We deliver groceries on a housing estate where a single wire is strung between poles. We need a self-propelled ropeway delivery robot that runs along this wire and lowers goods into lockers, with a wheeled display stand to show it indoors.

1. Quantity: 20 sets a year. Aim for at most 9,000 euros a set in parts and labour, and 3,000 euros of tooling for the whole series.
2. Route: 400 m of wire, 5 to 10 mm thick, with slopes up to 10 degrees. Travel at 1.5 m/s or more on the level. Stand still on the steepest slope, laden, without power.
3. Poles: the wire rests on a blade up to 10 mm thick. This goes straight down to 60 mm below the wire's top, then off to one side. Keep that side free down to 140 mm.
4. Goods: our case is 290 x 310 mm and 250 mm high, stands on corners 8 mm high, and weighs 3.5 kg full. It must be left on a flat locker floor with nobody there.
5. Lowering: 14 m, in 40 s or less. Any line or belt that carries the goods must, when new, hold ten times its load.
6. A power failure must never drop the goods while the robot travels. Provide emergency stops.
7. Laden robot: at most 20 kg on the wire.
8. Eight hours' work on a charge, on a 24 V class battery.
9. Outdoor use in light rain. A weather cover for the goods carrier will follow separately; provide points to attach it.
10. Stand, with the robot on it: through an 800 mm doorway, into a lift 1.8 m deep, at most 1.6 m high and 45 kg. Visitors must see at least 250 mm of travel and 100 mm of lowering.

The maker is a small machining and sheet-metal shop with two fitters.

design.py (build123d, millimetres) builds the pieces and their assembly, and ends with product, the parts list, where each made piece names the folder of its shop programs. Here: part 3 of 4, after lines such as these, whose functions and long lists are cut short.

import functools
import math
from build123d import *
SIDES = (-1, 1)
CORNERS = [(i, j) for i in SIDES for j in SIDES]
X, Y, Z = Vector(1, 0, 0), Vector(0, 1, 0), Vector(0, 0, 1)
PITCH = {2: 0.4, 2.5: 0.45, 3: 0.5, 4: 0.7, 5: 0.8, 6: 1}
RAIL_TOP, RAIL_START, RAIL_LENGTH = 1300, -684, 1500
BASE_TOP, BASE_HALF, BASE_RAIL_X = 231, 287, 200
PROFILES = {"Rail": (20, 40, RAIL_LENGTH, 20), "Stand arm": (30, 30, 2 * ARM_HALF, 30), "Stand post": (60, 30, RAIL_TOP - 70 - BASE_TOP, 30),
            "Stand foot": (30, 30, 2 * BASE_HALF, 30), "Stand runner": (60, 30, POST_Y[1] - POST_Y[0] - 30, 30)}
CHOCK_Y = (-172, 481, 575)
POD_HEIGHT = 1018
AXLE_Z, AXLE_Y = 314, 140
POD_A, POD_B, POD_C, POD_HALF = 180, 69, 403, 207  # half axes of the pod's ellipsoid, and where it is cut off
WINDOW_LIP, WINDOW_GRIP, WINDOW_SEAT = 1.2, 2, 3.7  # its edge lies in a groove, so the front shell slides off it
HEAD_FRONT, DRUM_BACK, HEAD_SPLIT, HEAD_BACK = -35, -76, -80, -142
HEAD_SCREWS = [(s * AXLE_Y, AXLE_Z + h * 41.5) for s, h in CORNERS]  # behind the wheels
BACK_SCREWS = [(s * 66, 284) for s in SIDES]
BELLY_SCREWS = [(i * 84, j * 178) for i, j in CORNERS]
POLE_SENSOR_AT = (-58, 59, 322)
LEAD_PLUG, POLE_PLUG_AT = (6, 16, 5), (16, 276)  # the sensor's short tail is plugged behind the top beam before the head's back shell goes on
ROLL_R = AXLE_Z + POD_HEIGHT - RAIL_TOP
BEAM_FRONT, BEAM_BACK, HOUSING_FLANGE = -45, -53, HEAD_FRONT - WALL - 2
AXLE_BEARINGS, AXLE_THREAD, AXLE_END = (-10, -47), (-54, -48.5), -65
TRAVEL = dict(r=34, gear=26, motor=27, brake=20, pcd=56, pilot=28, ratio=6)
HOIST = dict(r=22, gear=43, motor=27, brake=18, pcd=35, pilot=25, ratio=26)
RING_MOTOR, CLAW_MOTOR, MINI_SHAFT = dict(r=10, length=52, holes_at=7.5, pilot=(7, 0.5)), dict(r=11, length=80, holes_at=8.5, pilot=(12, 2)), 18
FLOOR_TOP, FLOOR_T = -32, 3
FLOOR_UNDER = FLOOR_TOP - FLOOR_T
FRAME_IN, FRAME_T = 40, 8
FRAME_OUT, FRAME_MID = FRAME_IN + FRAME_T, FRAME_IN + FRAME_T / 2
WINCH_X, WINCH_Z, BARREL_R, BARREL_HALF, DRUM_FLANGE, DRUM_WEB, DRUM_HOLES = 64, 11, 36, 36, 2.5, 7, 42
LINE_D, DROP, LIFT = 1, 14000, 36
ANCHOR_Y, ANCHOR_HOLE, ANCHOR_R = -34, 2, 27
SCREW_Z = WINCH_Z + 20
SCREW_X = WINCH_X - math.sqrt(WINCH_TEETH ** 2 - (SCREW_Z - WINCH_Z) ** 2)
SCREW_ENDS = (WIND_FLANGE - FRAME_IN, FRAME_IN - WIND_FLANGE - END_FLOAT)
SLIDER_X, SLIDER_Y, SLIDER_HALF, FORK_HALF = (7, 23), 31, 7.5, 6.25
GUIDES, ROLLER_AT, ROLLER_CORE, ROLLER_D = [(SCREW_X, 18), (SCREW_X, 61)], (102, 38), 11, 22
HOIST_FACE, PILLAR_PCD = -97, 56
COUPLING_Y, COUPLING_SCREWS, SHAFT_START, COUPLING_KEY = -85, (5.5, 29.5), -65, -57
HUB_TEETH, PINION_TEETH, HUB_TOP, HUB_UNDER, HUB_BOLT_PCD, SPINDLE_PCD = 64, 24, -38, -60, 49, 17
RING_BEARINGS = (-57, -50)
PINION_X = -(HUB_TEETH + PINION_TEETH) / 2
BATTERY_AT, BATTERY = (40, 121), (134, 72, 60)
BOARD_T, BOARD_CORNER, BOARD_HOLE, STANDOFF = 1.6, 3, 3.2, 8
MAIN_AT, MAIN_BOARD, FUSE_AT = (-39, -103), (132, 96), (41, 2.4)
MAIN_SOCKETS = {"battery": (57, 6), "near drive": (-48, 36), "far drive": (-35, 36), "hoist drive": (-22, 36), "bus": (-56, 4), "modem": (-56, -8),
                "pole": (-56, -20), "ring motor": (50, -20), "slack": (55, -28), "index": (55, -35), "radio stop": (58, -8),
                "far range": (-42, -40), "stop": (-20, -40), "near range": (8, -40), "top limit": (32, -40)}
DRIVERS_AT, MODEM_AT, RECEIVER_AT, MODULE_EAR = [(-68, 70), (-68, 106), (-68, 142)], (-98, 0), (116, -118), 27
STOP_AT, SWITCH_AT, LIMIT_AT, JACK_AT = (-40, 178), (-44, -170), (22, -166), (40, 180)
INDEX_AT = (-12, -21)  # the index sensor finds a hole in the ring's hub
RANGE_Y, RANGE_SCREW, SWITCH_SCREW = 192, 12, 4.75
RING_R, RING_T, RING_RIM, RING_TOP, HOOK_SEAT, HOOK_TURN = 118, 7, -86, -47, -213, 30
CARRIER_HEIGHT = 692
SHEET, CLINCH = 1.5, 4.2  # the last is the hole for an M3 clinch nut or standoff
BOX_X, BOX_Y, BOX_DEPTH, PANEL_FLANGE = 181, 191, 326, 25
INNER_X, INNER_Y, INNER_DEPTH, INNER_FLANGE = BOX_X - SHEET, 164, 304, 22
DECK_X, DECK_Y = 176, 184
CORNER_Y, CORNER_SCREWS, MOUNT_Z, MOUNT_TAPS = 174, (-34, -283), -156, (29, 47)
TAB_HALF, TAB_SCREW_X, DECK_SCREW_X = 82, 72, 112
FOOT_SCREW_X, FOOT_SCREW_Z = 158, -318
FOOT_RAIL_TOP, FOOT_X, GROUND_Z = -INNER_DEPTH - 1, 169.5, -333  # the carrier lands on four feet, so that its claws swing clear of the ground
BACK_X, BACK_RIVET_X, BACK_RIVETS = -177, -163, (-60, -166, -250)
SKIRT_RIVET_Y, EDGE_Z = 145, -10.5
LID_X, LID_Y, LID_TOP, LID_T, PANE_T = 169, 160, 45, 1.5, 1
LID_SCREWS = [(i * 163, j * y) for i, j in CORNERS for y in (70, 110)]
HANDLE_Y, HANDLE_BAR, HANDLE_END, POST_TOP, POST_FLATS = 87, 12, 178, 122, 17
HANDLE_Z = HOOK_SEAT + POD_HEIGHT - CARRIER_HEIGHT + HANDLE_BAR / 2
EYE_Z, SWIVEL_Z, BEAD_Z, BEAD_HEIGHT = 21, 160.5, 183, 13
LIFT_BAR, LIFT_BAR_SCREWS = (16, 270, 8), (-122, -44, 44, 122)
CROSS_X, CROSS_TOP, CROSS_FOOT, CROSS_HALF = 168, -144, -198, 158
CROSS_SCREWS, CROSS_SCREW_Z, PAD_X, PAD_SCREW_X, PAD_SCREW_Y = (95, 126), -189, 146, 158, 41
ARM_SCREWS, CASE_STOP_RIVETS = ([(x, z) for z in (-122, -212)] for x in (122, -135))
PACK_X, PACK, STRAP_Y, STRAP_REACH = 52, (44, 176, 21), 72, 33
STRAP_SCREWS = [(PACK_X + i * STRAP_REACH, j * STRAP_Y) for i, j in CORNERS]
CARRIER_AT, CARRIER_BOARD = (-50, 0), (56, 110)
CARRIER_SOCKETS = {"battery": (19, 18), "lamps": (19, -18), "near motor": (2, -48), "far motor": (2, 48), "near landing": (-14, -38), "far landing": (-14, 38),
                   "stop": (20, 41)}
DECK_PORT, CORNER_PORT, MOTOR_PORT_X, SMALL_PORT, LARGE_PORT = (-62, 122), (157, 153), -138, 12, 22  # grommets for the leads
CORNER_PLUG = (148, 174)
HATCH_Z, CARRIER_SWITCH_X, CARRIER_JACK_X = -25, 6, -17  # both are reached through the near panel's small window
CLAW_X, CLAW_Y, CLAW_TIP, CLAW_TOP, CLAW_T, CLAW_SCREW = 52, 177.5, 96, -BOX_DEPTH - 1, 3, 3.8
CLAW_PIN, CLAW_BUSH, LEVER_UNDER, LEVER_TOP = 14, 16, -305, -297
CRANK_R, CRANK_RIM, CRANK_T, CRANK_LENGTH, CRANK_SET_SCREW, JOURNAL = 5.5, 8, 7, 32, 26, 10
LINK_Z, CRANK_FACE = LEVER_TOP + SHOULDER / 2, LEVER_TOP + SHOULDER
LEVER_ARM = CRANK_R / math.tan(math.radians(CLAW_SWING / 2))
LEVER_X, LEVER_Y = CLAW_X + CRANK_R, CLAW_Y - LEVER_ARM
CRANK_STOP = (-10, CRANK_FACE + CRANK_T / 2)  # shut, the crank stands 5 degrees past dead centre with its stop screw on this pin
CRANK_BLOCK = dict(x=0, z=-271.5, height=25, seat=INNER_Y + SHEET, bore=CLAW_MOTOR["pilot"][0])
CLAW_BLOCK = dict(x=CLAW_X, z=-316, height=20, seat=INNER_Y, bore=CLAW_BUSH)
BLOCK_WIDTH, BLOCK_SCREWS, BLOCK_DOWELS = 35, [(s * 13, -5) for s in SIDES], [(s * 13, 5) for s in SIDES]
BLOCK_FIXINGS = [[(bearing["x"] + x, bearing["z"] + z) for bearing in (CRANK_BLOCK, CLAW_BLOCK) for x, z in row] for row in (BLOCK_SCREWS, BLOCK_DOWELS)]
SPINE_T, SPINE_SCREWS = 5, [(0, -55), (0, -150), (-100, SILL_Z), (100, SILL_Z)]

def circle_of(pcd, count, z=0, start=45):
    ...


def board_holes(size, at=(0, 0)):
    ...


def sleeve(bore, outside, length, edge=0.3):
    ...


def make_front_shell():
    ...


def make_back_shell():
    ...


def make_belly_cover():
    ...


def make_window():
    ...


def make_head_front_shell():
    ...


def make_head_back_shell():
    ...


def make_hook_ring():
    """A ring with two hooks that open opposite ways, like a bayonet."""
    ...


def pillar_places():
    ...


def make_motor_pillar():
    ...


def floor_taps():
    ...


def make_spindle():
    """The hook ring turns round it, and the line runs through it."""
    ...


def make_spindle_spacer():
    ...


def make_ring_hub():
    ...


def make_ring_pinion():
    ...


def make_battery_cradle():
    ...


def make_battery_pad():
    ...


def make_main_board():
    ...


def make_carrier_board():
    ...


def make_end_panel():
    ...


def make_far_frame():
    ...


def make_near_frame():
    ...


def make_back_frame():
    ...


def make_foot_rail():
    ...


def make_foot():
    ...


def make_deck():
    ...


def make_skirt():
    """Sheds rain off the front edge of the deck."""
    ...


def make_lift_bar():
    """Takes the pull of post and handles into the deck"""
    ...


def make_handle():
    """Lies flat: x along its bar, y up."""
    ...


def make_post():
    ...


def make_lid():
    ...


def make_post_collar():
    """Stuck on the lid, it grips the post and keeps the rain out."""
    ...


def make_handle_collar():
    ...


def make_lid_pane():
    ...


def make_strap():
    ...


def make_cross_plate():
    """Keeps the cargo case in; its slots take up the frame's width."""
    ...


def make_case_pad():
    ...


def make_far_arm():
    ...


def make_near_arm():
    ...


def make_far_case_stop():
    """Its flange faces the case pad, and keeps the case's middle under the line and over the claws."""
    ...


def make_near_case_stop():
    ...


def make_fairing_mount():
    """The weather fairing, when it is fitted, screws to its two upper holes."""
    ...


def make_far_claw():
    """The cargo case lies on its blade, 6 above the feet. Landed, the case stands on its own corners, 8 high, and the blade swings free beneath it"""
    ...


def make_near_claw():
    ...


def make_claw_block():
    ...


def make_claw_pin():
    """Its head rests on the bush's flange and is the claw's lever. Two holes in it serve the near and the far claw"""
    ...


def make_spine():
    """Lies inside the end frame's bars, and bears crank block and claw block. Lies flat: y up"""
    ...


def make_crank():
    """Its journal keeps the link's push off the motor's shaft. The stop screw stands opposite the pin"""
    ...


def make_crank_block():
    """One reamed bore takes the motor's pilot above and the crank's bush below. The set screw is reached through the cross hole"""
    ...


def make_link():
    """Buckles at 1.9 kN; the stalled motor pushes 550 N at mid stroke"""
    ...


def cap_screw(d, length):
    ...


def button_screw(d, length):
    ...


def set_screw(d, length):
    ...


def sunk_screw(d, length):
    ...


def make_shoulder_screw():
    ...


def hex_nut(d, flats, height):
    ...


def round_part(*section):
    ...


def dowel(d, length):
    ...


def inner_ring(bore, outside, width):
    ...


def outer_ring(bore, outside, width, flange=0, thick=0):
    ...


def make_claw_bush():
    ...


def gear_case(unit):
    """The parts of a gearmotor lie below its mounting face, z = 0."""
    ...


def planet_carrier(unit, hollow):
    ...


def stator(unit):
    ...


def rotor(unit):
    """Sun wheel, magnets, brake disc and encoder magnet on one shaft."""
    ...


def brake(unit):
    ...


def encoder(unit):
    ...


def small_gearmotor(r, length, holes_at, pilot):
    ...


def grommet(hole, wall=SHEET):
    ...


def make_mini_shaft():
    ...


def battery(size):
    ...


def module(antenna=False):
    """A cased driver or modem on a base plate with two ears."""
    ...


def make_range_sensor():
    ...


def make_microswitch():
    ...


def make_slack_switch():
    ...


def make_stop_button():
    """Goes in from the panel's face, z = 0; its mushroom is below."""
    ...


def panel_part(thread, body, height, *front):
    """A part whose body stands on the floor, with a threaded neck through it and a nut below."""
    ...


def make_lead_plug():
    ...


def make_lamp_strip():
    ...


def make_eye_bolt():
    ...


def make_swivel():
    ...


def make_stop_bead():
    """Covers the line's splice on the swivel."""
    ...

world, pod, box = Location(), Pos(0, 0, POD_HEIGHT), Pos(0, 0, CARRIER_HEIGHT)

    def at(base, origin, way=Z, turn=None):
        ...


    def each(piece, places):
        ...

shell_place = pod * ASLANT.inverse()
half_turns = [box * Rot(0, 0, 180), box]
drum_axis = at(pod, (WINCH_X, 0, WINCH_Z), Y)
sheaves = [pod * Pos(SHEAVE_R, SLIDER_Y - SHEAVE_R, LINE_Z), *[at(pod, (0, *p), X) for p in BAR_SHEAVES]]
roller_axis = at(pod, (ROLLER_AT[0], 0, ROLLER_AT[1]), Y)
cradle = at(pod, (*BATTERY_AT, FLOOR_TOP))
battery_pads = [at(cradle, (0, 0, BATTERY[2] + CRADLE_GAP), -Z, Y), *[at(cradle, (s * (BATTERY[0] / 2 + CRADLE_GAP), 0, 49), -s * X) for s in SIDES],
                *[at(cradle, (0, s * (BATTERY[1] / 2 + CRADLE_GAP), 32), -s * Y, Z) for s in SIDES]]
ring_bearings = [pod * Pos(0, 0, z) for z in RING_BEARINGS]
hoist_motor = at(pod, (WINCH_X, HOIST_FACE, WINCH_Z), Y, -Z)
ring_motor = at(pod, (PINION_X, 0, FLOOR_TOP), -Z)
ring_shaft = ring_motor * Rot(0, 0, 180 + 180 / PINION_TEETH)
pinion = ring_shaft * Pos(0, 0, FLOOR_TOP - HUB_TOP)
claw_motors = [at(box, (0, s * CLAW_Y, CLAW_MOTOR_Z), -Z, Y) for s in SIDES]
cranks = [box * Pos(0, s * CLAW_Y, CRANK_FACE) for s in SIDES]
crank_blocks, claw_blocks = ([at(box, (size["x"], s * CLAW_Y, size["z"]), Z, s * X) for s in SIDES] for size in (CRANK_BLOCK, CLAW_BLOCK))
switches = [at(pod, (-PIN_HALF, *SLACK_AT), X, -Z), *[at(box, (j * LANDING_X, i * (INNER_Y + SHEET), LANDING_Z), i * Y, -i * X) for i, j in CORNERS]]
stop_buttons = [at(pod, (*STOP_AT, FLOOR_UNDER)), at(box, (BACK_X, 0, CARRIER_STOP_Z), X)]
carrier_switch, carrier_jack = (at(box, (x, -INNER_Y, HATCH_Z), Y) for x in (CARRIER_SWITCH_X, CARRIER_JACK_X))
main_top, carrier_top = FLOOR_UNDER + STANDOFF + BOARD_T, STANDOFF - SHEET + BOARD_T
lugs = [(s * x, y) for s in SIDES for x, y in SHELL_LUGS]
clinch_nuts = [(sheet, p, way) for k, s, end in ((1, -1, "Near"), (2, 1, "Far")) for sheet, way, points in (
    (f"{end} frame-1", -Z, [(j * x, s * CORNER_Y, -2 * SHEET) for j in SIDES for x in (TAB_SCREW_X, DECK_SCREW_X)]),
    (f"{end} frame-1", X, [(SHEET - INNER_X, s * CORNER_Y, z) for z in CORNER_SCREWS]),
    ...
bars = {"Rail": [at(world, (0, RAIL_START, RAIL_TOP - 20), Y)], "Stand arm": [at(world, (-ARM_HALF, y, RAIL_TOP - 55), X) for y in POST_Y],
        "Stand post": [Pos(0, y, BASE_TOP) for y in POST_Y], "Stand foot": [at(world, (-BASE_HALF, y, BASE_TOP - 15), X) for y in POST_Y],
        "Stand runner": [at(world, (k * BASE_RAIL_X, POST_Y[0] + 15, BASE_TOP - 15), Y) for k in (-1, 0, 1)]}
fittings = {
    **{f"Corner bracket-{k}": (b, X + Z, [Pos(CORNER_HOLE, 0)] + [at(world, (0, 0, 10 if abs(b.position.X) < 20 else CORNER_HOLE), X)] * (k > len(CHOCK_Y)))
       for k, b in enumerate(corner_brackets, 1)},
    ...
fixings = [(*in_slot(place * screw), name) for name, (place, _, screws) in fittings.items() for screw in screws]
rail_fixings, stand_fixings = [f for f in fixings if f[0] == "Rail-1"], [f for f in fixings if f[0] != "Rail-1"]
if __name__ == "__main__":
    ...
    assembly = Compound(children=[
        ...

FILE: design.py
        *each(make_motor_pillar(), [at(pod, (x, (HOIST_FACE + FRAME_T - FRAME_OUT) / 2, z), Y) for x, z in pillar_places()]),  # Motor pillar
        *each(button_screw(4, 12), [at(pod, (x, y, z), way) for y, way in ((-FRAME_IN, Y), (HOIST_FACE, -Y)) for x, z in pillar_places()]),  # Plate screw
        hoist_motor * gear_case(HOIST),  # Hoist gear case-1
        drum_axis * Pos(0, 0, HOIST_FACE) * planet_carrier(HOIST, False),  # Hoist planet carrier-1
        hoist_motor * stator(HOIST),  # Hoist stator-1
        hoist_motor * rotor(HOIST),  # Hoist rotor-1
        hoist_motor * brake(HOIST),  # Hoist brake-1
        hoist_motor * encoder(HOIST),  # Hoist encoder-1
        *each(button_screw(4, 16), [hoist_motor * Pos(p) for p in circle_of(HOIST["pcd"], 4, FRAME_T)]),  # Hoist screw

        pod * make_spindle(),  # Spindle-1
        *each(cap_screw(3, 10), [pod * Pos(p) for p in circle_of(SPINDLE_PCD, 3, FLOOR_TOP, 30)]),  # Spindle screw
        *each(round_part((1.5, -5), (2.97, -5), (2.97, 0), (4.5, 0), (4.5, 2, 0.8), (1.5, 2, 1.8)), [at(pod, (0, 0, FLOOR_TOP)), at(pod, (0, 0, HUB_UNDER), -Z)]),  # Line eye
        *each(inner_ring(25, 37, 7), ring_bearings),  # Ring bearing inner
        *each(outer_ring(25, 37, 7), ring_bearings),  # Ring bearing outer
        pod * Pos(0, 0, RING_BEARINGS[1] + 7) * make_spindle_spacer(),  # Spindle spacer-1
        pod * make_ring_hub(),  # Ring hub-1
        pinion * make_ring_pinion(),  # Ring pinion-1
        ring_motor * small_gearmotor(**RING_MOTOR),  # Ring motor-1
        ring_shaft * make_mini_shaft(),  # Ring motor shaft-1
        *each(small_gearmotor(**CLAW_MOTOR), claw_motors),  # Claw motor
        *each(make_mini_shaft(), claw_motors),  # Claw motor shaft
        *each(cap_screw(2.5, 6), [ring_motor * Pos(0, s * RING_MOTOR["holes_at"], FLOOR_T) for s in SIDES]),  # Gearmotor screw
        *each(cap_screw(2.5, 30), [motor * Pos(0, s * CLAW_MOTOR["holes_at"], CRANK_BLOCK["height"]) for motor in claw_motors for s in SIDES]),  # Claw motor screw
        pod * make_hook_ring(),  # Hook ring-1
        *each(button_screw(4, 12), [at(pod, p, -Z) for p in circle_of(HUB_BOLT_PCD, 4, HUB_UNDER - 4)]),  # Ring screw

        cradle * battery(BATTERY),  # Battery-1
        cradle * make_battery_cradle(),  # Battery cradle-1
        *each(make_battery_pad(), battery_pads),  # Battery pad
        at(pod, (*MAIN_AT, main_top - BOARD_T)) * make_main_board(),  # Main board-1
        *each(sleeve(3, 4.2, STANDOFF, 0), [at(pod, (*p, FLOOR_UNDER)) for p in board_holes(MAIN_BOARD, MAIN_AT)] + [at(box, (*p, -SHEET)) for p in board_holes(CARRIER_BOARD, CARRIER_AT)]),  # Standoff
        *each(button_screw(3, 6), [at(pod, (*p, main_top)) for p in board_holes(MAIN_BOARD, MAIN_AT)] + [at(box, (*p, carrier_top)) for p in board_holes(CARRIER_BOARD, CARRIER_AT)]),  # Board screw
        *each(module(), [at(pod, (*p, FLOOR_TOP)) for p in DRIVERS_AT]),  # Motor driver
        at(pod, (*MODEM_AT, FLOOR_TOP), Z, Y) * module(antenna=True),  # Modem-1
        at(pod, (*RECEIVER_AT, FLOOR_TOP), Z, Y) * module(antenna=True),  # Stop receiver-1
        *each(cap_screw(3, 6), [at(pod, (*p, FLOOR_TOP + 3)) for p in floor_taps()]),  # Module screw
        *each(make_range_sensor(), [at(pod, (0, s * RANGE_Y, FLOOR_TOP), Z, s * X) for s in SIDES]),  # Range sensor
        *each(cap_screw(3, 8), [at(pod, (j * RANGE_SCREW, i * RANGE_Y, FLOOR_UNDER), -Z) for i, j in CORNERS]),  # Sensor screw
        at(pod, POLE_SENSOR_AT) * round_part((0, 0), (4.1, 0, 1.5), (4.1, -16), (0, -16)),  # Pole sensor-1
        *each(make_lead_plug(), [at(pod, (BEAM_BACK, *POLE_PLUG_AT), -X, Z)] + [box * Pos(i * CORNER_PLUG[0], j * CORNER_PLUG[1]) for i, j in CORNERS]),  # Lead plug
        *each(make_stop_button(), stop_buttons),  # Stop button
        *each(hex_nut(22, 26, 5), [button * Pos(0, 0, wall) for button, wall in zip(stop_buttons, (FLOOR_T, SHEET))]),  # Button nut
        *each(panel_part(12, 24, 26, (2, -12), (3, -28, 1), (0, -28)), [at(pod, (*SWITCH_AT, FLOOR_TOP)), carrier_switch]),  # Main switch
        at(pod, (*LIMIT_AT, FLOOR_TOP)) * panel_part(12, 16, 14, (5, -12), (5, -27), (0, -27)),  # Top limit sensor-1
        at(pod, (*JACK_AT, FLOOR_TOP)) * panel_part(12, 16, 12, (2.8, -12), (2.8, -3), (0, -3)),  # Charging socket-1
        carrier_jack * panel_part(8, 11, 12, (2.5, -12), (2.5, -5), (0, -5)),  # Carrier socket-1
        at(carrier_jack, (0, 0, -SHEET), -Z) * hex_nut(8, 13, 4),  # Socket nut-1
        *each(hex_nut(12, 18, 6), [at(pod, (*p, FLOOR_UNDER), -Z) for p in (SWITCH_AT, LIMIT_AT, JACK_AT)] + [at(carrier_switch, (0, 0, -SHEET), -Z)]),  # Panel nut
        at(pod, (*INDEX_AT, HUB_TOP + 0.6)) * round_part((0, 0), (4, 0, -0.5), (4, 30, -0.5), (0, 30)),  # Index sensor-1
        at(pod, (*INDEX_AT, FLOOR_TOP)) * hex_nut(8, 13, 4),  # Index nut-1
        switches[0] * make_slack_switch(),  # Slack switch-1
        *each(make_microswitch(), switches[1:]),  # Microswitch
        *each(cap_screw(2, 10), [switch * Pos(s * SWITCH_SCREW, 0, 6.5) for switch in switches for s in SIDES]),  # Microswitch screw
        *each(hex_nut(2, 4, 1.6), [at(switch, (s * SWITCH_SCREW, 0, -SHEET), -Z) for switch in switches[1:] for s in SIDES]),  # Microswitch nut

        shell_place * make_front_shell(),  # Front shell-1
        shell_place * make_back_shell(),  # Back shell-1
        shell_place * make_belly_cover(),  # Belly cover-1
        shell_place * make_head_front_shell(),  # Head front shell-1
        shell_place * make_head_back_shell(),  # Head back shell-1
        *each(make_window(), [at(pod, (0, s * (POD_HALF - WINDOW_SEAT), 0), s * Y) for s in SIDES]),  # Window
        *each(round_part((1.5, -4), (2, -4), (2, 0), (1.5, 0)), [at(pod, (*p, FLOOR_TOP), -Z) for p in lugs]),  # Insert
        *each(cap_screw(3, 8), [at(pod, (*p, FLOOR_UNDER), -Z) for p in lugs]),  # Shell screw
        *each(cap_screw(3, 8), [at(pod, (*p, FLOOR_UNDER - 3), -Z) for p in BELLY_SCREWS]),  # Belly screw
        *each(cap_screw(3, 10), [at(pod, (HEAD_FRONT - 6, *p), X) for p in HEAD_SCREWS] + [at(pod, (BEAM_BACK - 4, *p), -X) for p in BACK_SCREWS]),  # Head screw

        *each(make_end_panel(), half_turns),  # End panel
        box * make_near_frame(),  # Near frame-1
        box * make_far_frame(),  # Far frame-1
        box * make_back_frame(),  # Back frame-1
        *each(make_foot_rail(), half_turns),  # Foot rail
        *each(round_part((0, -4.8), (2.6, -4.8, 1.7), (2.6, -3), (1.5, -3), (1.5, 0), (2.6, 0), (2.6, 1.8, 1.7), (0, 1.8)),
              [*[at(box, (BACK_RIVET_X, s * (INNER_Y + SHEET), z), s * Y) for s in SIDES for z in BACK_RIVETS],
               *[at(box, (DECK_X, s * SKIRT_RIVET_Y, EDGE_Z), X) for s in SIDES],
               *[at(box, (x, s * (INNER_Y + SHEET), z), s * Y) for s in SIDES for x, z in CASE_STOP_RIVETS]]),  # Rivet
        box * make_near_case_stop(),  # Near case stop-1
        box * make_far_case_stop(),  # Far case stop-1
        *each(make_foot(), [box * Pos(i * FOOT_X, j * CORNER_Y, GROUND_Z) for i, j in CORNERS]),  # Foot
        *each(button_screw(4, 12), [box * Pos(i * FOOT_X, j * CORNER_Y, FOOT_RAIL_TOP) for i, j in CORNERS]),  # Foot bolt
        *each(button_screw(3, 5), [at(box, (i * BOX_X, j * CORNER_Y, z), i * X) for i, j in CORNERS for z in CORNER_SCREWS]),  # Corner screw
        *each(button_screw(3, 5), [at(box, (j * FOOT_SCREW_X, i * BOX_Y, FOOT_SCREW_Z), i * Y) for i, j in CORNERS]),  # Foot screw
        box * make_deck(),  # Deck-1
        *each(grommet(SMALL_PORT), [at(box, (MOTOR_PORT_X, s * (INNER_Y + SHEET), HATCH_Z), s * Y) for s in SIDES] + [box * Pos(i * CORNER_PORT[0], j * CORNER_PORT[1]) for i, j in CORNERS]),  # Small grommet
        *each(grommet(LARGE_PORT), [box * Pos(DECK_PORT[0], s * DECK_PORT[1]) for s in SIDES]),  # Large grommet
        *each(round_part((1.5, -0.9), (2.1, -0.9), (2.1, 0), (3.15, 0), (3.15, 1.5), (1.5, 1.5)), [at(box, p, way) for _, p, way in clinch_nuts]),  # Clinch nut
        *each(button_screw(3, 8), [at(box, (j * x, i * CORNER_Y, z)) for x, z in ((DECK_SCREW_X, 0), (TAB_SCREW_X, SHEET)) for i, j in CORNERS]),  # Deck screw
        at(box, (DECK_X - SHEET, 0, 0), X) * make_skirt(),  # Skirt-1
        at(box, (DECK_X, 0, EDGE_Z), X) * make_lamp_strip(),  # LED strip-1
        box * Pos(0, 0, -SHEET) * make_lift_bar(),  # Lift bar-1
        *each(button_screw(4, 10), [at(box, (0, y, 0)) for y in LIFT_BAR_SCREWS]),  # Bar screw
        at(box, (0, -HANDLE_Y, 0), -X, -Y) * make_handle(),  # Red handle-1
        at(box, (0, HANDLE_Y, 0), X, Y) * make_handle(),  # Grey handle-1
        *each(sleeve(5.3, 20, 1.5, 0), [at(box, (0, s * HANDLE_END, HANDLE_Z), s * Y) for s in SIDES]),  # End washer
        *each(cap_screw(5, 12), [at(box, (0, s * (HANDLE_END + 1.5), HANDLE_Z), s * Y) for s in SIDES]),  # End screw

        box * make_post(),  # Post-1
        *each(cap_screw(5, 20), [at(box, (0, y, -SHEET - LIFT_BAR[2]), -Z) for y in (0, -HANDLE_Y, HANDLE_Y)]),  # Lift screw
        box * Pos(0, 0, POST_TOP) * make_eye_bolt(),  # Eye bolt-1
        box * Pos(0, 0, SWIVEL_Z) * make_swivel(),  # Swivel-1
        box * Pos(0, 0, BEAD_Z) * make_stop_bead(),  # Stop bead-1
        box * Pos(PACK_X, 0) * battery(PACK),  # Carrier battery-1
        *each(make_strap(), [box * Pos(PACK_X, s * STRAP_Y) for s in SIDES]),  # Strap
        *each(button_screw(3, 5), [at(box, (*p, SHEET)) for p in STRAP_SCREWS]),  # Strap screw
        at(box, (*CARRIER_AT, carrier_top - BOARD_T)) * make_carrier_board(),  # Carrier board-1
        box * make_lid(),  # Lid-1
        *each(make_lid_pane(), half_turns),  # Lid pane
        box * Pos(0, 0, LID_TOP) * make_post_collar(),  # Post collar-1
        *each(make_handle_collar(), [box * Pos(0, s * HANDLE_Y, LID_TOP) for s in SIDES]),  # Handle collar
        *each(button_screw(3, 5), [at(box, (*p, LID_T)) for p in LID_SCREWS]),  # Lid screw
        box * make_cross_plate(),  # Cross plate-1
        box * make_case_pad(),  # Case pad-1
        box * make_near_arm(),  # Near arm-1
        box * make_far_arm(),  # Far arm-1
        *each(cap_screw(3, 5), [*[at(box, (x, s * (INNER_Y - SHEET), z), -s * Y) for s in SIDES for x, z in ARM_SCREWS],
                                *[at(box, (PAD_SCREW_X, s * PAD_SCREW_Y, CROSS_TOP)) for s in SIDES],
                                *[at(box, (CROSS_X, s * y, CROSS_SCREW_Z), X) for s in SIDES for y in CROSS_SCREWS]]),  # Cross screw
        *each(make_fairing_mount(), [at(box, (BOX_X, s * CORNER_Y, MOUNT_Z), X) for s in SIDES]),  # Fairing mount
        *each(button_screw(3, 8), [at(box, (BOX_X + 3, s * CORNER_Y, MOUNT_Z), X) for s in SIDES]),  # Mount screw
        box * make_near_claw(),  # Near claw-1
        box * make_far_claw(),  # Far claw-1
        *each(sunk_screw(3, 10), [at(box, (CLAW_X, i * CLAW_Y + j * CLAW_SCREW, CLAW_TOP - CLAW_T), -Z) for i, j in CORNERS]),  # Claw screw
        *each(make_claw_block(), claw_blocks),  # Claw block
        *each(make_claw_bush(), [box * Pos(CLAW_X, s * CLAW_Y, LEVER_UNDER) for s in SIDES]),  # Claw bush
        *each(make_claw_pin(), [box * Pos(CLAW_X, s * CLAW_Y, CLAW_TOP) for s in SIDES]),  # Claw pin
        *each(make_spine(), [at(box, (0, s * (INNER_Y - SPINE_T / 2), 0), -Y) for s in SIDES]),  # Spine
        *each(button_screw(3, 6), [at(box, (x, s * (INNER_Y + SHEET), z), s * Y) for s in SIDES for x, z in SPINE_SCREWS]),  # Spine screw
        *each(button_screw(3, 12), [at(box, (x, s * (INNER_Y - SPINE_T), z), -s * Y) for s in SIDES for x, z in BLOCK_FIXINGS[0]]),  # Block screw
        *each(dowel(3, 10), [at(box, (size["x"] + x, s * (size["seat"] - 4.5), size["z"] + z), s * Y) for s in SIDES for size in (CRANK_BLOCK, CLAW_BLOCK) for x, z in BLOCK_DOWELS]),  # Block dowel
        *each(dowel(3, 16), [at(box, (CRANK_STOP[0], s * (CLAW_Y - 2.75), CRANK_STOP[1]), -s * Y) for s in SIDES]),  # Stop pin
        *each(make_crank_block(), crank_blocks),  # Crank block
        *each(sleeve(JOURNAL, CRANK_BLOCK["bore"] + 0.02, 10), [place * Pos(0, 0, -CRANK_BLOCK["height"] / 2) for place in crank_blocks]),  # Crank bush
        *each(make_crank(), cranks),  # Crank
        *each(set_screw(3, 3), [at(crank, (0, 4.5, CRANK_SET_SCREW), Y) for crank in cranks]),  # Crank screw
        *each(cap_screw(3, 5), [at(crank, (-CRANK_RIM, 0, CRANK_T / 2), -X) for crank in cranks]),  # Stop screw
        *each(make_link(), [at(box, (CRANK_R, s * CLAW_Y, LINK_Z), Z, (CLAW_X, -s * LEVER_ARM, 0)) for s in SIDES]),  # Link
        *each(make_shoulder_screw(), [*[at(crank, (CRANK_R, 0, 0), -Z) for crank in cranks], *[box * Pos(LEVER_X, s * LEVER_Y, LEVER_TOP) for s in SIDES],
                                      at(drum_axis, (ANCHOR_R, 0, -DRUM_WEB), -Z)]),  # Shoulder screw
    ])

    def copies(name, first, last=None):
        return [f"{name}-{k}" for k in range(first, (last or first) + 1)]

    def of(k, *names):
        return [f"{name}-{k}" for name in names]

    def made(folder, material, finish, **more):
        return {"folder": folder, "material": material, "finish": finish, **more}

    def unit(name, finish, material, grams, **more):
        return {"bought": name, "finish": finish, "material": material, "grams": grams, **more}

    def thread(d, pitch, start, end, male=False):
        return {"male": male, "d": d, "pitch": pitch, "from": list(start), "to": list(end)}

    def tapped(d, starts, depth):
        return [thread(d, PITCH[d], p, (p[0], p[1], p[2] + depth)) for p in starts]

    def put(names, way=None, travel=40):
        step = {"put": [names] if isinstance(names, str) else names}
        return {**step, "from": list(way), "travel": travel} if way else step

    def group(name, *steps):
        return {"group": name, "steps": list(steps)}

    def clinched(sheet):
        ways = {}
        for k, (name, _, way) in enumerate(clinch_nuts, 1):
            if name == sheet:
                ways.setdefault(tuple(way), []).append(f"Clinch nut-{k}")
        return group(sheet, put(sheet), *(put(nuts, way, 8) for way, nuts in ways.items()))

    def with_nuts(name, k):
        kind, table = ("Rail", rail_fixings) if name == "Rail" else ("Stand", stand_fixings)
        nuts = [f"{kind} nut-{n}" for n, (bar, _, _) in enumerate(table, 1) if bar == f"{name}-{k}"]
        return group(f"{name}-{k}", put(f"{name}-{k}"), put(nuts, bars[name][k - 1].z_axis.direction, PROFILES[name][2]))

    def stand_steps():
        """A fitting goes on as soon as its profiles are there, and is screwed before the next."""
        steps, there = [], set()
        for bar, way in [("Stand foot-1", None), *[(name, Y) for name in copies("Stand runner", 1, 3) + ["Stand foot-2"]],
                         *[(name, Z) for name in copies("Stand post", 1, 2) + copies("Stand arm", 1, 2) + ["Rail-1"]]]:
            steps.append(put(f"@{bar}", way))
            there.add(bar)
            for name, (place, side, _) in fittings.items():
                holders = {holder for holder, _, fitting in fixings if fitting == name}
                if bar in holders and holders <= there:
                    steps.append(put(name, (place * Pos(side.normalized())).position - place.position, 30))
                    steps += [put(f"{kind} screw-{n}", screw.z_axis.direction, 30) for kind, table in (("Rail", rail_fixings), ("Stand", stand_fixings))
                              for n, (_, screw, fitting) in enumerate(table, 1) if fitting == name]
        return steps

    def bearing(name, k):
        return of(k, f"{name} bearing inner", f"{name} bearing outer")

    def in_pod(x, y, z):
        return [x, y, z + POD_HEIGHT]

    def in_box(x, y, z):
        return [x, y, z + CARRIER_HEIGHT]

    def hinge(name, on, where, axis, **more):
        return {"name": name, "type": "hinge", "on": on, "moves": name, "at": where, "axis": list(axis), **more}

    def lead(d, colour, body, *points):
        path = [Vector((in_pod if body == "robot" else in_box)(*p)) for p in points]
        legs = [(b - a).normalized() for a, b in zip(path, path[1:])]
        ways = [(a + b).normalized() for a, b in zip([legs[0], *legs], [*legs, legs[-1]])]
        return {"d": d, "finish": f"{colour} plastic", "through": [[body, list(p), list(way)] for p, way in zip(path, ways)]}

    def main_plug(name, rise=14, pin=0):
        x, y = (a + b for a, b in zip(MAIN_AT, MAIN_SOCKETS[name]))
        return (x, y + pin, main_top), (x, y + pin, main_top + rise)

    def carrier_plug(name, pin=0):
        x, y = (a + b for a, b in zip(CARRIER_AT, CARRIER_SOCKETS[name]))
        return (x, y + pin, carrier_top), (x, y + pin, carrier_top + 8)

    def driver_plug(k, side, along=0):
        x, y = DRIVERS_AT[k]
        return [(x + side * 17, y + along, FLOOR_TOP + z) for z in (18, 30)]

    ENDS = [(1, -1, "near"), (2, 1, "far")]
    CASTOR_PARTS = {"fork": ("zinc steel", "steel", 850), "hub": ("zinc steel", "steel", 350), "tyre": ("dark grey rubber", "rubber", 330)}
    GEARMOTOR_PARTS = ("gear case", "planet carrier", "stator", "rotor", "brake", "encoder")
    # Laden, 17 kg hang 450 below the wire, so a wheel lifts at 140 / 450 of the weight, 52 N of drag. One brake gives 0.2 x 6 / 0.0293 = 41 N:
    # a stop only makes the lighter wheel slip, and the upper wheel's brake alone holds the route's 10 degrees, 29 N. One drive alone gives 51 N at its rating.
    TRAVEL_UNIT = "brushless gear motor 24 V 100 W, planetary gearbox 6:1, with power-off brake 0.2 N m and encoder"
    # The laden carrier takes 2.75 N m at the drum; with sheaves, roller, level wind and 0.5 m/s2, 3.2. The brake gives 8.3 N m, the coupling bears 12.5.
    HOIST_UNIT = "brushless gear motor 24 V 60 W, planetary gearbox 26:1, keyed shaft, with power-off brake 0.32 N m and encoder"
    RING_UNIT = "DC gear motor 20 mm, 12 V 3 W, 488:1, 0.35 N m, with encoder"
    CLAW_UNIT = "DC gear motor 22 mm, 12 V 8 W, planetary 690:1, 2 N m, with encoder"
    BAR, PLATE, ACETAL, STAINLESS = "aluminium 6061-T6", "aluminium 5052-H32", "acetal (POM)", "stainless steel 303"
    LINE_PER_DEGREE = math.radians(BARREL_R + LINE_D / 2)
    RUN, OPEN, TO_RUNNERS = CHOCK_Y[1] + CHOCK_Y[0], 180, CARRIER_HEIGHT + GROUND_Z - BASE_TOP

    def gearmotor(prefix, name, size, grams):
        looks = ("steel", "steel", "black paint", "steel", "zinc steel", "black plastic")
        parts = {f"{prefix} {part}": unit(name, look, "PA6" if part == "encoder" else "steel", g) for part, look, g in zip(GEARMOTOR_PARTS, looks, grams)}
        parts[f"{prefix} gear case"]["threads"] = tapped(4, circle_of(size["pcd"], 4), -10)
        return parts

    def neck_thread(d):
        return [thread(d, 1, (0, 0, 0), (0, 0, -12), True)]

    product = {
        "name": "Ropeway delivery robot",
        "yearly": 20,
        "pieces": {
            **{name: made(name.lower().replace(" ", "_"), "aluminium 6063-T6", "aluminium") for name in (*PROFILES, "Stand brace")},
            "Joint plate": made("joint_plate", PLATE, "aluminium"),
            "Wheel": made("wheel", "PA6", "black plastic"),
            "Tread": made("tread", "TPU", "black rubber"),
            "Head gasket": made("head_gasket", "foam", "black rubber"),  # closed-cell EPDM
            "Axle": made("axle", STAINLESS, "stainless steel", threads=[thread(12, 1, (0, 0, AXLE_THREAD[0]), (0, 0, AXLE_THREAD[1]), True)]),
            "Bearing housing": made("bearing_housing", BAR, "aluminium"),
            "Inner spacer": made("inner_spacer", BAR, "aluminium"),
            "Outer spacer": made("outer_spacer", BAR, "aluminium"),
            "Top beam": made("top_beam", BAR, "aluminium"),
            "Side frame": made("side_frame", BAR, "aluminium"),
            "Tie rod": made("tie_rod", BAR, "aluminium"),
            "Chassis plate": made("chassis_plate", PLATE, "aluminium"),
            "Motor plate": made("motor_plate", BAR, "aluminium"),
            "Motor pillar": made("motor_pillar", BAR, "aluminium"),
            "Roller core": made("roller_core", ACETAL, "white plastic"),
            "Sheave bar": made("sheave_bar", BAR, "aluminium"),
            "Drum": made("drum", BAR, "aluminium"),
            "Drum shaft": made("drum_shaft", STAINLESS, "stainless steel"),
            "Drum spacer": made("drum_spacer", BAR, "aluminium"),
            "Lead screw": made("lead_screw", STAINLESS, "stainless steel", threads=[thread(10, 1, *[(0, 0, z) for z in SCREW_ENDS], True)]),
            "Winch gear": made("winch_gear", ACETAL, "white plastic"),
            "Slider": made("slider", ACETAL, "white plastic", threads=[thread(10, 1, (SCREW_X, SCREW_Z, -SLIDER_HALF), (SCREW_X, SCREW_Z, SLIDER_HALF))]),
            "Sheave": made("sheave", "brass C360", "brass"),
            "Sheave pin": made("sheave_pin", STAINLESS, "stainless steel"),
            "Spindle": made("spindle", BAR, "aluminium"),
            "Spindle spacer": made("spindle_spacer", BAR, "aluminium"),
            "Ring hub": made("ring_hub", BAR, "aluminium"),
            "Ring pinion": made("ring_pinion", STAINLESS, "stainless steel"),
            "Hook ring": made("hook_ring", "PA12", "#9a9a9c paint"),
            "Battery cradle": made("battery_cradle", "PA12", "grey plastic"),
            "Battery pad": made("battery_pad", "foam", "black rubber"),
            "Main board": made("main_board", "FR4", "green plastic"),
            "Front shell": made("front_shell", "PA12", "white paint"),
            "Back shell": made("back_shell", "PA12", "white paint"),
            "Belly cover": made("belly_cover", "PA12", "white paint"),
            "Head front shell": made("head_front_shell", "PA12", "white paint"),
            "Head back shell": made("head_back_shell", "PA12", "white paint"),
            "Window": made("window", "acrylic", "#05060c plastic"),  # black to the eye, clear to the sensors' infrared
            "End panel": made("end_panel", PLATE, "black paint"),
            "Near frame": made("near_frame", PLATE, "aluminium"),
            "Far frame": made("far_frame", PLATE, "aluminium"),
            "Back frame": made("back_frame", PLATE, "aluminium"),
            "Foot rail": made("foot_rail", PLATE, "black paint"),
            "Foot": made("foot", ACETAL, "black plastic"),
            "Near case stop": made("near_case_stop", PLATE, "aluminium"),
            "Far case stop": made("far_case_stop", PLATE, "aluminium"),
            "Deck": made("deck", PLATE, "aluminium"),
            "Skirt": made("skirt", "ABS", "white plastic"),
            "Lift bar": made("lift_bar", BAR, "aluminium"),
            "Red handle": made("handle", BAR, "#c8202a paint"),
            "Grey handle": made("handle", BAR, "#85807a paint"),
            "Post": made("post", BAR, "aluminium"),
            "Strap": made("strap", PLATE, "aluminium"),
            "Carrier board": made("carrier_board", "FR4", "green plastic"),
            "Lid": made("lid", "PA12", "white plastic"),
            "Lid pane": made("lid_pane", "PET", "clear"),
            "Post collar": made("post_collar", "rubber EPDM", "black rubber"),
            "Handle collar": made("handle_collar", "rubber EPDM", "black rubber"),
            "Cross plate": made("cross_plate", PLATE, "aluminium"),
            "Case pad": made("case_pad", PLATE, "aluminium"),
            "Near arm": made("near_arm", PLATE, "aluminium"),
            "Far arm": made("far_arm", PLATE, "aluminium"),
            "Fairing mount": made("fairing_mount", PLATE, "aluminium"),
            "Near claw": made("near_claw", BAR, "aluminium"),
            "Far claw": made("far_claw", BAR, "aluminium"),
            "Spine": made("spine", BAR, "aluminium"),
            "Crank block": made("crank_block", BAR, "aluminium"),
            "Claw block": made("claw_block", BAR, "aluminium"),
            "Claw pin": made("claw_pin", STAINLESS, "stainless steel"),
            "Crank": made("crank", STAINLESS, "stainless steel"),
            "Link": made("link", "phosphor bronze", "bronze"),
            **{name: {"bought": size, "finish": "stainless steel"} for size, names in {
                "ISO4762 M2x10": ["Microswitch screw"], "ISO4762 M2.5x6": ["Gearmotor screw"], "ISO4762 M2.5x30": ["Claw motor screw"], "ISO4762 M3x5": ["Stop screw"],
                "ISO4762 M3x6": ["Module screw"], "ISO4762 M3x8": ["Sensor screw", "Shell screw", "Belly screw"], "ISO4762 M3x10": ["Spindle screw", "Head screw"],
                "ISO4762 M4x12": ["Beam screw", "Frame screw"], "ISO4762 M4x16": ["Wheel screw"], "ISO4762 M4x25": ["Sheave bar screw"],
                "ISO4762 M5x10": ["Rail screw"], "ISO4762 M6x12": ["Stand screw"], "ISO4762 M5x12": ["End screw"], "ISO4762 M5x20": ["Lift screw"],
                "ISO7380 M3x5": ["Corner screw", "Foot screw", "Strap screw", "Lid screw"], "ISO7380 M3x6": ["Board screw", "Spine screw"], "ISO7380 M3x8": ["Deck screw", "Mount screw"],
                "ISO7380 M3x12": ["Block screw"], "ISO7380 M4x10": ["Bar screw"], "ISO7380 M4x12": ["Ring screw", "Tie screw", "Plate screw", "Sheave screw", "Foot bolt"],
                "ISO7380 M4x16": ["Hoist screw"], "ISO10642 M3x10": ["Claw screw"], "ISO10642 M4x20": ["Drive screw"],
                "ISO4026 M3x3": ["Crank screw"], "ISO4026 M3x6": ["Set screw"], "ISO4026 M4x8": ["Coupling screw"],
                "ISO4032 M2": ["Microswitch nut"], "ISO4035 M12x1": ["Axle nut", "Panel nut"], "ISO4035 M8x1": ["Index nut", "Socket nut"],
                "ISO2338 3x10": ["Block dowel"], "ISO2338 3x16": ["Stop pin"], "ISO2338 4x12": ["Sheave dowel"], "ISO2338 4x16": ["Beam dowel"],
                "CLINCH M3": ["Clinch nut"], "STANDOFF M3x8": ["Standoff"], "BEARING 686": ["Sheave bearing inner", "Sheave bearing outer"],
                "BEARING 6002": ["Axle bearing inner", "Axle bearing outer"], "BEARING 6805": ["Ring bearing inner", "Ring bearing outer"]}.items() for name in names},
            "Corner bracket": unit("die-cast corner bracket 29 x 29 for slotted profile", "aluminium", "aluminium", 15),
            "Angle bracket": unit("extruded angle bracket 30 x 30 x 50 for slotted profile", "aluminium", "aluminium", 35),
            "Post gusset": unit("extruded gusset bracket 100 x 100 x 58 for slotted profile", "aluminium", "aluminium", 180),
            "Rail nut": unit("slot nut M5 with spring ball, 20 series", "zinc steel", "steel", 2, threads=tapped(5, [(0, 0, -0.5)], -4.5)),
            "Stand nut": unit("slot nut M6 with spring ball, 30 series", "zinc steel", "steel", 4, threads=tapped(6, [(0, 0, -0.5)], -7)),
            "Rail cap": unit("end cap for profile 20 x 40", "black plastic", "PA6", 3),
            "Stand cap": unit("end cap for profile 30 x 30", "black plastic", "PA6", 3),
            **{f"Castor {part}": unit("swivel castor 6 inch with brake and rubber tyre", *looks) for part, looks in CASTOR_PARTS.items()},
            "Cross screw": {"bought": "ISO4762 M3x5", "finish": "blackened steel"},
            "Rivet": {"bought": "RIVET 3x3", "finish": "aluminium"},
            "Insert": {"bought": "INSERT M3x4"},
            **{f"Drum bearing {ring}": unit("flanged ball bearing F6900-2RS 10 x 22 x 6", "steel", "steel", g) for ring, g in (("inner", 3), ("outer", 8))},
            **{f"Wind bearing {ring}": unit("flanged ball bearing F686-2RS 6 x 13 x 5", "steel", "steel", g) for ring, g in (("inner", 1), ("outer", 2))},
            **gearmotor("Travel", TRAVEL_UNIT, TRAVEL, (130, 70, 210, 90, 90, 10)),
            **gearmotor("Hoist", HOIST_UNIT, HOIST, (190, 110, 100, 45, 60, 10)),
            "Ring motor": unit(RING_UNIT, "steel", "steel", 46, threads=tapped(2.5, [(0, s * RING_MOTOR["holes_at"], 0) for s in SIDES], -6)),
            "Ring motor shaft": unit(RING_UNIT, "steel", "steel", 3),
            "Claw motor": unit(CLAW_UNIT, "steel", "steel", 135, threads=tapped(2.5, [(0, s * CLAW_MOTOR["holes_at"], 0) for s in SIDES], -6)),
            "Claw motor shaft": unit(CLAW_UNIT, "steel", "steel", 3),
            "Axle seal": unit("shaft seal 20 x 28 x 4", "black rubber", "rubber NBR", 3),
            "Drum key": unit("parallel key DIN 6885 A 3 x 3 x 12", "steel", "steel", 1),
            "Coupling": unit("jaw coupling 30 x 35, steel hubs, bores 10 with keyways, 12.5 N m rated, 25 peak", "steel", "steel", 125,
                             threads=[thread(4, 0.7, (15, 0, z), (6.4, 0, z)) for z in COUPLING_SCREWS]),
            "Roller sleeve": unit("EPDM foam tube 10 x 22, 70 long", "black rubber", "foam", 3),
            "Claw bush": unit("flanged dry plain bush 14 x 16 x 21", "dark grey plastic", "PA6-GF30", 2),
            "Crank bush": unit("dry plain bush 10 x 12 x 10", "dark grey plastic", "PA6-GF30", 0.5),
            "Lead plug": unit("keyed in-line plug and socket, sealed, 3 ways", "black plastic", "PA6", 1),
            "Wound line": unit("braided polyethylene line 1 mm, 1.3 kN, 16 m, spliced eyes, 4 mm inside at the drum", "light grey plastic", "HDPE", 11),
            "Line eye": unit("flanged ceramic eyelet 3 x 6 x 7", "white ceramic", "ceramic", 1),
            "Battery": unit("lithium-ion battery pack 7S3P 25.2 V 9.6 Ah with 30 A protection board and thermistor", "blue plastic", "PVC", 1100),
            "Carrier battery": unit("lithium-ion battery pack 3S 11.1 V 3 Ah with protection board and thermistor", "black plastic", "PVC", 220),
            "Motor driver": unit("brushless servo driver 24 V 10 A with CAN, encoder input and brake output", "black paint", "aluminium", 45),
            "Modem": unit("LTE modem with GPS receiver, inertial unit, 2.4 GHz radio and antennas, 5 V 2 W", "grey plastic", "ABS", 50),
            "Stop receiver": unit("radio emergency stop: receiver 5 V 0.3 W, contact 30 V 1 A that opens when the signal is lost, with hand-held sender", "black plastic", "ABS", 50),
            "Range sensor": unit("infrared range sensor 12 m, 5 V 0.4 W", "black plastic", "ABS", 12, threads=tapped(3, [(s * RANGE_SCREW, 0, 0) for s in SIDES], 7)),
            "Pole sensor": unit("reflective photoelectric sensor 8 mm, 5 V 0.1 W", "black plastic", "ABS", 4),
            "Top limit sensor": unit("photoelectric distance sensor M12, 5 V 0.2 W", "black plastic", "ABS", 12, threads=neck_thread(12)),
            "Index sensor": unit("inductive sensor M8 x 1, 30 long, NPN, 12 V 0.1 W", "stainless steel", "stainless steel 304", 10, threads=[thread(8, 1, (0, 0, 0), (0, 0, 30), True)]),
            "Stop button": unit("emergency stop button 22 mm, mushroom 30, twist to release, normally closed, 30 V 3 A", "red plastic", "PA6", 35,
                                threads=[thread(22, 1, (0, 0, 0), (0, 0, 12), True)]),
            "Button nut": unit("panel nut M22 x 1", "black plastic", "PA6", 1, threads=[thread(22, 1, (0, 0, 0), (0, 0, 5))]),
            "Main switch": unit("sealed toggle switch M12, 30 V 30 A", "black plastic", "PA6", 28, threads=neck_thread(12)),
            "Carrier socket": unit("sealed M8 panel connector, 3 pins, 30 V 3 A", "black plastic", "PA6", 5, threads=neck_thread(8)),  # the pod's 29.4 V charger doesn't fit it
            "Slack switch": unit("sealed microswitch with roller lever, 30 V 0.1 A", "black plastic", "PA6", 3),
            "Charging socket": unit("sealed DC socket M12, 30 V 5 A", "black plastic", "PA6", 8, threads=neck_thread(12)),
            "Microswitch": unit("sealed microswitch with lever, 30 V 0.1 A", "black plastic", "PA6", 3),
            "LED strip": unit("LED strip 12 V 3.6 W, 250 x 10, self-adhesive", "#c9a066 plastic", "PET", 5),
            "End washer": unit("mudguard washer 5.3 x 20 x 1.5", "stainless steel", "stainless steel 304", 3.5),
            "Eye bolt": unit("eye bolt M6 x 12, eye 25", "stainless steel", "stainless steel 304", 17, threads=[thread(6, 1, (0, 0, 0), (0, 0, -12), True)]),
            "Swivel": unit("ball-bearing line swivel with split ring, 1.5 kN", "stainless steel", "stainless steel 304", 9),
            "Small grommet": unit("open grommet for a 12 mm hole in 1.5 mm sheet", "black rubber", "rubber EPDM", 1),
            "Large grommet": unit("open grommet for a 22 mm hole in 1.5 mm sheet", "black rubber", "rubber EPDM", 1.5),
            "Frame grommet": unit("open grommet for a 24 mm hole in 8 mm plate", "black rubber", "rubber EPDM", 2.5),
            "Stop bead": unit("rubber stop bead 17 mm", "black rubber", "rubber EPDM", 3),
            "Shoulder screw": unit("shoulder screw M3 x 4, shoulder 4 x 2.5", "stainless steel", "stainless steel 304", 1, threads=[thread(3, 0.5, (0, 0, 0), (0, 0, -4), True)]),
        },
        "bodies": {
            "stand": ["Rail-1"],
            "robot": [copy for name, count in {
                "Bearing housing": 2, "Axle bearing outer": 4, "Outer spacer": 2, "Axle seal": 2, "Travel gear case": 2, "Travel stator": 2, "Travel brake": 2, "Travel encoder": 2,
                "Drive screw": 8, "Top beam": 1, "Beam screw": 4, "Beam dowel": 2, "Side frame": 2, "Tie rod": 5, "Tie screw": 10, "Chassis plate": 1, "Frame screw": 6,
                "Drum bearing outer": 2, "Wind bearing outer": 2, "Motor plate": 1, "Motor pillar": 3, "Plate screw": 6, "Hoist gear case": 1, "Hoist stator": 1, "Hoist brake": 1, "Hoist encoder": 1,
                "Hoist screw": 4, "Spindle": 1, "Spindle screw": 3, "Line eye": 2, "Ring bearing inner": 2, "Spindle spacer": 1, "Ring motor": 1, "Gearmotor screw": 2,
                "Battery": 1, "Battery cradle": 1, "Main board": 1, "Standoff": 4, "Board screw": 4, "Motor driver": 3, "Modem": 1, "Stop receiver": 1, "Module screw": 14, "Range sensor": 2,
                "Sensor screw": 4, "Pole sensor": 1, "Stop button": 1, "Button nut": 1, "Main switch": 1, "Top limit sensor": 1, "Charging socket": 1, "Panel nut": 3,
                "Frame grommet": 1, "Index sensor": 1, "Index nut": 1, "Slack switch": 1, "Microswitch screw": 2, "Front shell": 1, "Back shell": 1, "Belly cover": 1, "Head front shell": 1, "Head back shell": 1, "Window": 2,
                "Head gasket": 2, "Battery pad": 5, "Lead plug": 1, "Sheave bar": 1, "Sheave bar screw": 2, "Sheave screw": 2,
                "Insert": 8, "Shell screw": 8, "Belly screw": 4, "Head screw": 6}.items() for copy in copies(name, 1, count)]
            + [copy for k in (2, 3) for copy in of(k, "Sheave pin", "Sheave bearing inner", "Sheave dowel")],
            **{f"{end} wheel": of(k, "Wheel", "Tread", "Axle", "Inner spacer", "Axle nut", "Travel planet carrier") + copies("Axle bearing inner", 2 * k - 1, 2 * k)
               + copies("Wheel screw", 8 * k - 7, 8 * k) for k, _, end in ENDS},
            **{f"{end} rotor": of(k, "Travel rotor") for k, _, end in ENDS},
            "drum": of(1, "Drum", "Wound line", "Drum shaft", "Drum key", "Drum spacer", "Winch gear", "Set screw", "Coupling", "Hoist planet carrier")
            + copies("Drum bearing inner", 1, 2) + copies("Coupling screw", 1, 2) + ["Drum key-2", "Shoulder screw-5"],
            "hoist rotor": ["Hoist rotor-1"],
            "lead screw": ["Lead screw-1", "Winch gear-2", "Set screw-2", *copies("Wind bearing inner", 1, 2)],
            "slider": of(1, "Slider", "Sheave pin", "Sheave bearing inner", "Sheave dowel"),
            **{name: of(k, "Sheave", "Sheave bearing outer") for k, name in enumerate(("sheave", "return sheave", "drop sheave"), 1)},
            "pinch roller": of(1, "Roller core", "Roller sleeve"),
            "hook ring": ["Hook ring-1", "Ring hub-1", *copies("Ring bearing outer", 1, 2), *copies("Ring screw", 1, 4)],
            "ring pinion": ["Ring pinion-1", "Ring motor shaft-1", "Set screw-3"],
            "carrier": [copy for name, numbers in {
                "Deck": (1,), "End panel": (1, 2), "Near frame": (1,), "Far frame": (1,), "Back frame": (1,), "Foot rail": (1, 2), "Rivet": (1, 12), "Corner screw": (1, 8),
                "Foot screw": (1, 4), "Clinch nut": (1, len(clinch_nuts)), "Deck screw": (1, 8), "Skirt": (1,), "LED strip": (1,), "Lift bar": (1,), "Bar screw": (1, 4), "Red handle": (1,),
                "Grey handle": (1,), "End washer": (1, 2), "End screw": (1, 2), "Post": (1,), "Lift screw": (1, 3), "Eye bolt": (1,), "Swivel": (1,), "Stop bead": (1,),
                "Carrier battery": (1,), "Strap": (1, 2), "Strap screw": (1, 4), "Carrier board": (1,), "Standoff": (5, 8), "Board screw": (5, 8), "Lid": (1,), "Lid pane": (1, 2),
                "Lid screw": (1, 8), "Cross plate": (1,), "Case pad": (1,), "Near arm": (1,), "Far arm": (1,), "Cross screw": (1, 10), "Fairing mount": (1, 2), "Mount screw": (1, 2),
                "Claw block": (1, 2), "Claw bush": (1, 2), "Block screw": (1, 8), "Block dowel": (1, 8), "Spine": (1, 2), "Spine screw": (1, 8), "Stop pin": (1, 2), "Crank block": (1, 2),
                "Crank bush": (1, 2), "Main switch": (2,), "Panel nut": (4,), "Carrier socket": (1,), "Socket nut": (1,), "Stop button": (2,), "Button nut": (2,), "Lead plug": (2, 5),
                "Near case stop": (1,), "Far case stop": (1,), "Foot": (1, 4), "Foot bolt": (1, 4), "Post collar": (1,), "Handle collar": (1, 2),
                "Small grommet": (1, 6), "Large grommet": (1, 2), "Claw motor": (1, 2), "Claw motor screw": (1, 4), "Microswitch": (1, 4),
                "Microswitch screw": (3, 10), "Microswitch nut": (1, 8)}.items() for copy in copies(name, *numbers)],
            **{f"{end} crank": of(k, "Crank", "Claw motor shaft", "Stop screw", "Shoulder screw", "Crank screw") for k, _, end in ENDS},
            **{f"{end} link": [f"Link-{k}"] for k, _, end in ENDS},
            **{f"{end} claw": [f"{end.title()} claw-1", f"Claw pin-{k}", f"Shoulder screw-{k + 2}", *copies("Claw screw", 2 * k - 1, 2 * k)] for k, _, end in ENDS},
        },
        # Every thread in metal is locked with medium thread locker. The shells' seams, the windows and the lid's rim take a bead of peelable silicone, and the boards a conformal coat
        "joins": [
            ["Rail cap-1", "Rail-1", "press"], *[[f"Stand cap-{k + 1}", f"Stand {('arm', 'foot')[k % 2]}-{k // 2 % 2 + 1}", "press"] for k in range(8)],  # the pegs grip by crush ribs
            *[[f"Axle bearing {ring}-{k}", f"{seat}-{(k + 1) // 2}", "press"] for k in range(1, 5) for ring, seat in (("inner", "Axle"), ("outer", "Bearing housing"))],
            *[join for k in (1, 2) for join in (
                [f"Axle seal-{k}", f"Bearing housing-{k}", "press"], [f"Beam dowel-{k}", f"Side frame-{k}", "press"],
                [f"Drum bearing outer-{k}", f"Side frame-{k}", "press"], [f"Drum bearing inner-{k}", "Drum shaft-1", "press"],
                [f"Wind bearing outer-{k}", f"Side frame-{k}", "press"], [f"Head gasket-{k}", f"Bearing housing-{k}", "glue"], [f"Handle collar-{k}", "Lid-1", "glue"],
                [f"Claw bush-{k}", f"Claw block-{k}", "press"], [f"Crank bush-{k}", f"Crank block-{k}", "press"], [f"Stop pin-{k}", f"Spine-{k}", "press"],
                [f"Ring bearing outer-{k}", "Ring hub-1", "press"], [f"Ring bearing inner-{k}", "Spindle-1", "press"], [f"Line eye-{k}", "Spindle-1", "glue"],
                [f"Tread-{k}", f"Wheel-{k}", "overmould"], [f"Window-{k}", "Back shell-1", "glue"], [f"Lid pane-{k}", "Lid-1", "glue"])],
            ["Wound line-1", "Drum-1", "linked"], ["Wind bearing inner-1", "Lead screw-1", "press"], ["Roller sleeve-1", "Roller core-1", "press"], ["Post collar-1", "Lid-1", "glue"],
            *[join for k, holder in enumerate(("Slider-1", "Sheave bar-1", "Sheave bar-1"), 1) for join in (
                [f"Sheave bearing outer-{k}", f"Sheave-{k}", "press"], [f"Sheave bearing inner-{k}", f"Sheave pin-{k}", "press"], [f"Sheave dowel-{k}", holder, "press"])],
            *[[f"Block dowel-{k + 1}", f"{('Crank', 'Claw')[k // 2 % 2]} block-{k // 4 + 1}", "press"] for k in range(8)],
            *[[pad, "Battery cradle-1", "glue"] for pad in copies("Battery pad", 1, 5)],
            ["Lead plug-1", "Top beam-1", "glue"], *[[plug, "Deck-1", "glue"] for plug in copies("Lead plug", 2, 5)],  # on self-adhesive tie bases
            *[[f"Insert-{k + 1}", ("Back shell-1", "Front shell-1")[k // 4], "press"] for k in range(8)],  # knurled, and melted in
            *[[f"Standoff-{k + 1}", ("Chassis plate-1", "Deck-1")[k // 4], "press"] for k in range(8)],  # these and the nuts clinch: the sheet flows into a groove
            *[[f"Clinch nut-{k}", sheet, "press"] for k, (sheet, _, _) in enumerate(clinch_nuts, 1)],
            ["Pole sensor-1", "Head front shell-1", "glue"], ["LED strip-1", "Deck-1", "glue"], ["Carrier battery-1", "Deck-1", "glue"],  # the last two by foam tape
            ["Swivel-1", "Eye bolt-1", "linked"], ["Stop bead-1", "Swivel-1", "press"],  # the bead is stretched over the splice
        ],
        "joints": [
            # The robot rolls, kept on by its weight, and is free to sway. On the route the run is the wire's 400 m; here it is a slide between the stand's chocks
            {"name": "travel", "type": "slide", "on": "stand", "moves": "robot", "at": [0, 0, RAIL_TOP], "axis": [0, 1, 0], "range": [0, RUN], "lifts_off": True},
            *[hinge(f"{end} wheel", "robot", in_pod(0, s * AXLE_Y, AXLE_Z), -X) for _, s, end in ENDS],
            *[hinge(f"{end} rotor", "robot", in_pod(BEAM_BACK - 40, s * AXLE_Y, AXLE_Z), -X) for _, s, end in ENDS],
            hinge("drum", "robot", in_pod(WINCH_X, 0, WINCH_Z), -Y, range=[-LIFT / LINE_PER_DEGREE, DROP / LINE_PER_DEGREE], after={"hook ring": HOOK_TURN}),
            hinge("hoist rotor", "robot", in_pod(WINCH_X, HOIST_FACE - 56, WINCH_Z), -Y),
            hinge("lead screw", "robot", in_pod(SCREW_X, 0, SCREW_Z), Y),
            {"name": "level wind", "type": "slide", "on": "robot", "moves": "slider", "at": in_pod(SCREW_X, SLIDER_Y, GUIDES[0][1]), "axis": [0, -1, 0],
             "range": [-LIFT / LINE_PER_DEGREE / 360, DROP / LINE_PER_DEGREE / 360]},
            hinge("sheave", "slider", list(sheaves[0].position), Z),
            hinge("return sheave", "robot", list(sheaves[1].position), X),
            hinge("drop sheave", "robot", list(sheaves[2].position), -X),
            hinge("pinch roller", "robot", list(roller_axis.position), Y),
            # HOOK_TURN frees the lifted handles. The ring turns all round: it follows the heading that the carrier's inertial unit reports, gathers the handles
            # and brings the carrier square. The robot travels only when the slack switch says that the hooks have taken the weight.
            hinge("hook ring", "robot", in_pod(0, 0, RING_BEARINGS[1]), -Z, after={"drum": 60 / LINE_PER_DEGREE}),
            hinge("ring pinion", "robot", in_pod(PINION_X, 0, HUB_TOP), Z),
            # The drop is the route's; on the stand the carrier lands on the runners after 128.
            {"name": "hoist", "type": "cord", "on": "robot", "moves": "carrier", "at": in_pod(0, 0, HUB_UNDER - 2), "axis": [0, 0, -1], "range": [-LIFT, DROP]},
            *[joint for _, s, end in ENDS for joint in (
                hinge(f"{end} crank", "carrier", in_box(0, s * CLAW_Y, CRANK_FACE + CRANK_LENGTH / 2), -s * Z, range=[0, OPEN]),
                hinge(f"{end} link", f"{end} crank", in_box(CRANK_R, s * CLAW_Y, LINK_Z), Z),
                hinge(f"{end} claw", "carrier", in_box(CLAW_X, s * CLAW_Y, CLAW_BLOCK["z"]), -s * Z))],
        ],
        "stops": [{"joint": "travel", "at": 0, "between": ["Tread-1", "Corner bracket-1"]}, {"joint": "travel", "at": RUN, "between": ["Tread-2", "Corner bracket-2"]},
                  *[{"joint": f"{end} crank", "at": 0, "between": of(k, "Stop screw", "Stop pin")} for k, _, end in ENDS]],
        "loops": [{"between": [f"{end} link", f"{end} claw"], "at": in_box(LEVER_X, s * LEVER_Y, LINK_Z), "axis": [0, 0, 1]} for _, s, end in ENDS],
        "couples": [
            *[{"follows": f"{end} wheel", "drive": "travel", "ratio": 1 / math.radians(ROLL_R), "between": [f"Tread-{k}", "Rail-1"], "friction": True} for k, _, end in ENDS],
            *[{"follows": f"{end} rotor", "drive": f"{end} wheel", "ratio": TRAVEL["ratio"], "between": of(k, "Travel rotor", "Travel planet carrier"), "unit": True} for k, _, end in ENDS],
            {"follows": "hoist rotor", "drive": "drum", "ratio": HOIST["ratio"], "between": ["Hoist rotor-1", "Hoist planet carrier-1"], "unit": True},
            {"follows": "hoist", "drive": "drum", "ratio": LINE_PER_DEGREE, "drum": "Drum-1"},
            {"follows": "lead screw", "drive": "drum", "ratio": 1, "between": ["Winch gear-2", "Winch gear-1"]},
            {"follows": "pinch roller", "drive": "drum", "ratio": 2 * (BARREL_R + LINE_D) / ROLLER_D, "between": ["Roller sleeve-1", "Wound line-1"], "friction": True},
            {"follows": "level wind", "drive": "lead screw", "ratio": 1 / 360, "between": ["Slider-1", "Lead screw-1"]},
            {"follows": "ring pinion", "drive": "hook ring", "ratio": HUB_TEETH / PINION_TEETH, "between": ["Ring pinion-1", "Ring hub-1"]},
        ],
        "drives": [
            *[{"joint": f"{end} wheel", "by": of(k, "Travel stator", "Travel rotor"), "rated": 1.5, "peak": 2.2, "speed": 3500, "brake": True} for k, _, end in ENDS],
            {"joint": "drum", "by": ["Hoist stator-1", "Hoist rotor-1"], "rated": 3.5, "peak": 7, "speed": 785, "brake": True},
            {"joint": "hook ring", "by": ["Ring motor-1", "Ring motor shaft-1"], "rated": 0.85, "peak": 1.2, "speed": 60},
            *[{"joint": f"{end} crank", "by": of(k, "Claw motor", "Claw motor shaft"), "rated": 2, "peak": 3, "speed": 90} for k, _, end in ENDS],
        ],
        "tools": [{"on": "Deck-1", "at": in_box(0, 0, CLAW_TOP), "payload_kg": 3.5}],
        "carries": [{"on": ["Near claw-1", "Far claw-1"], "newtons": 35}],
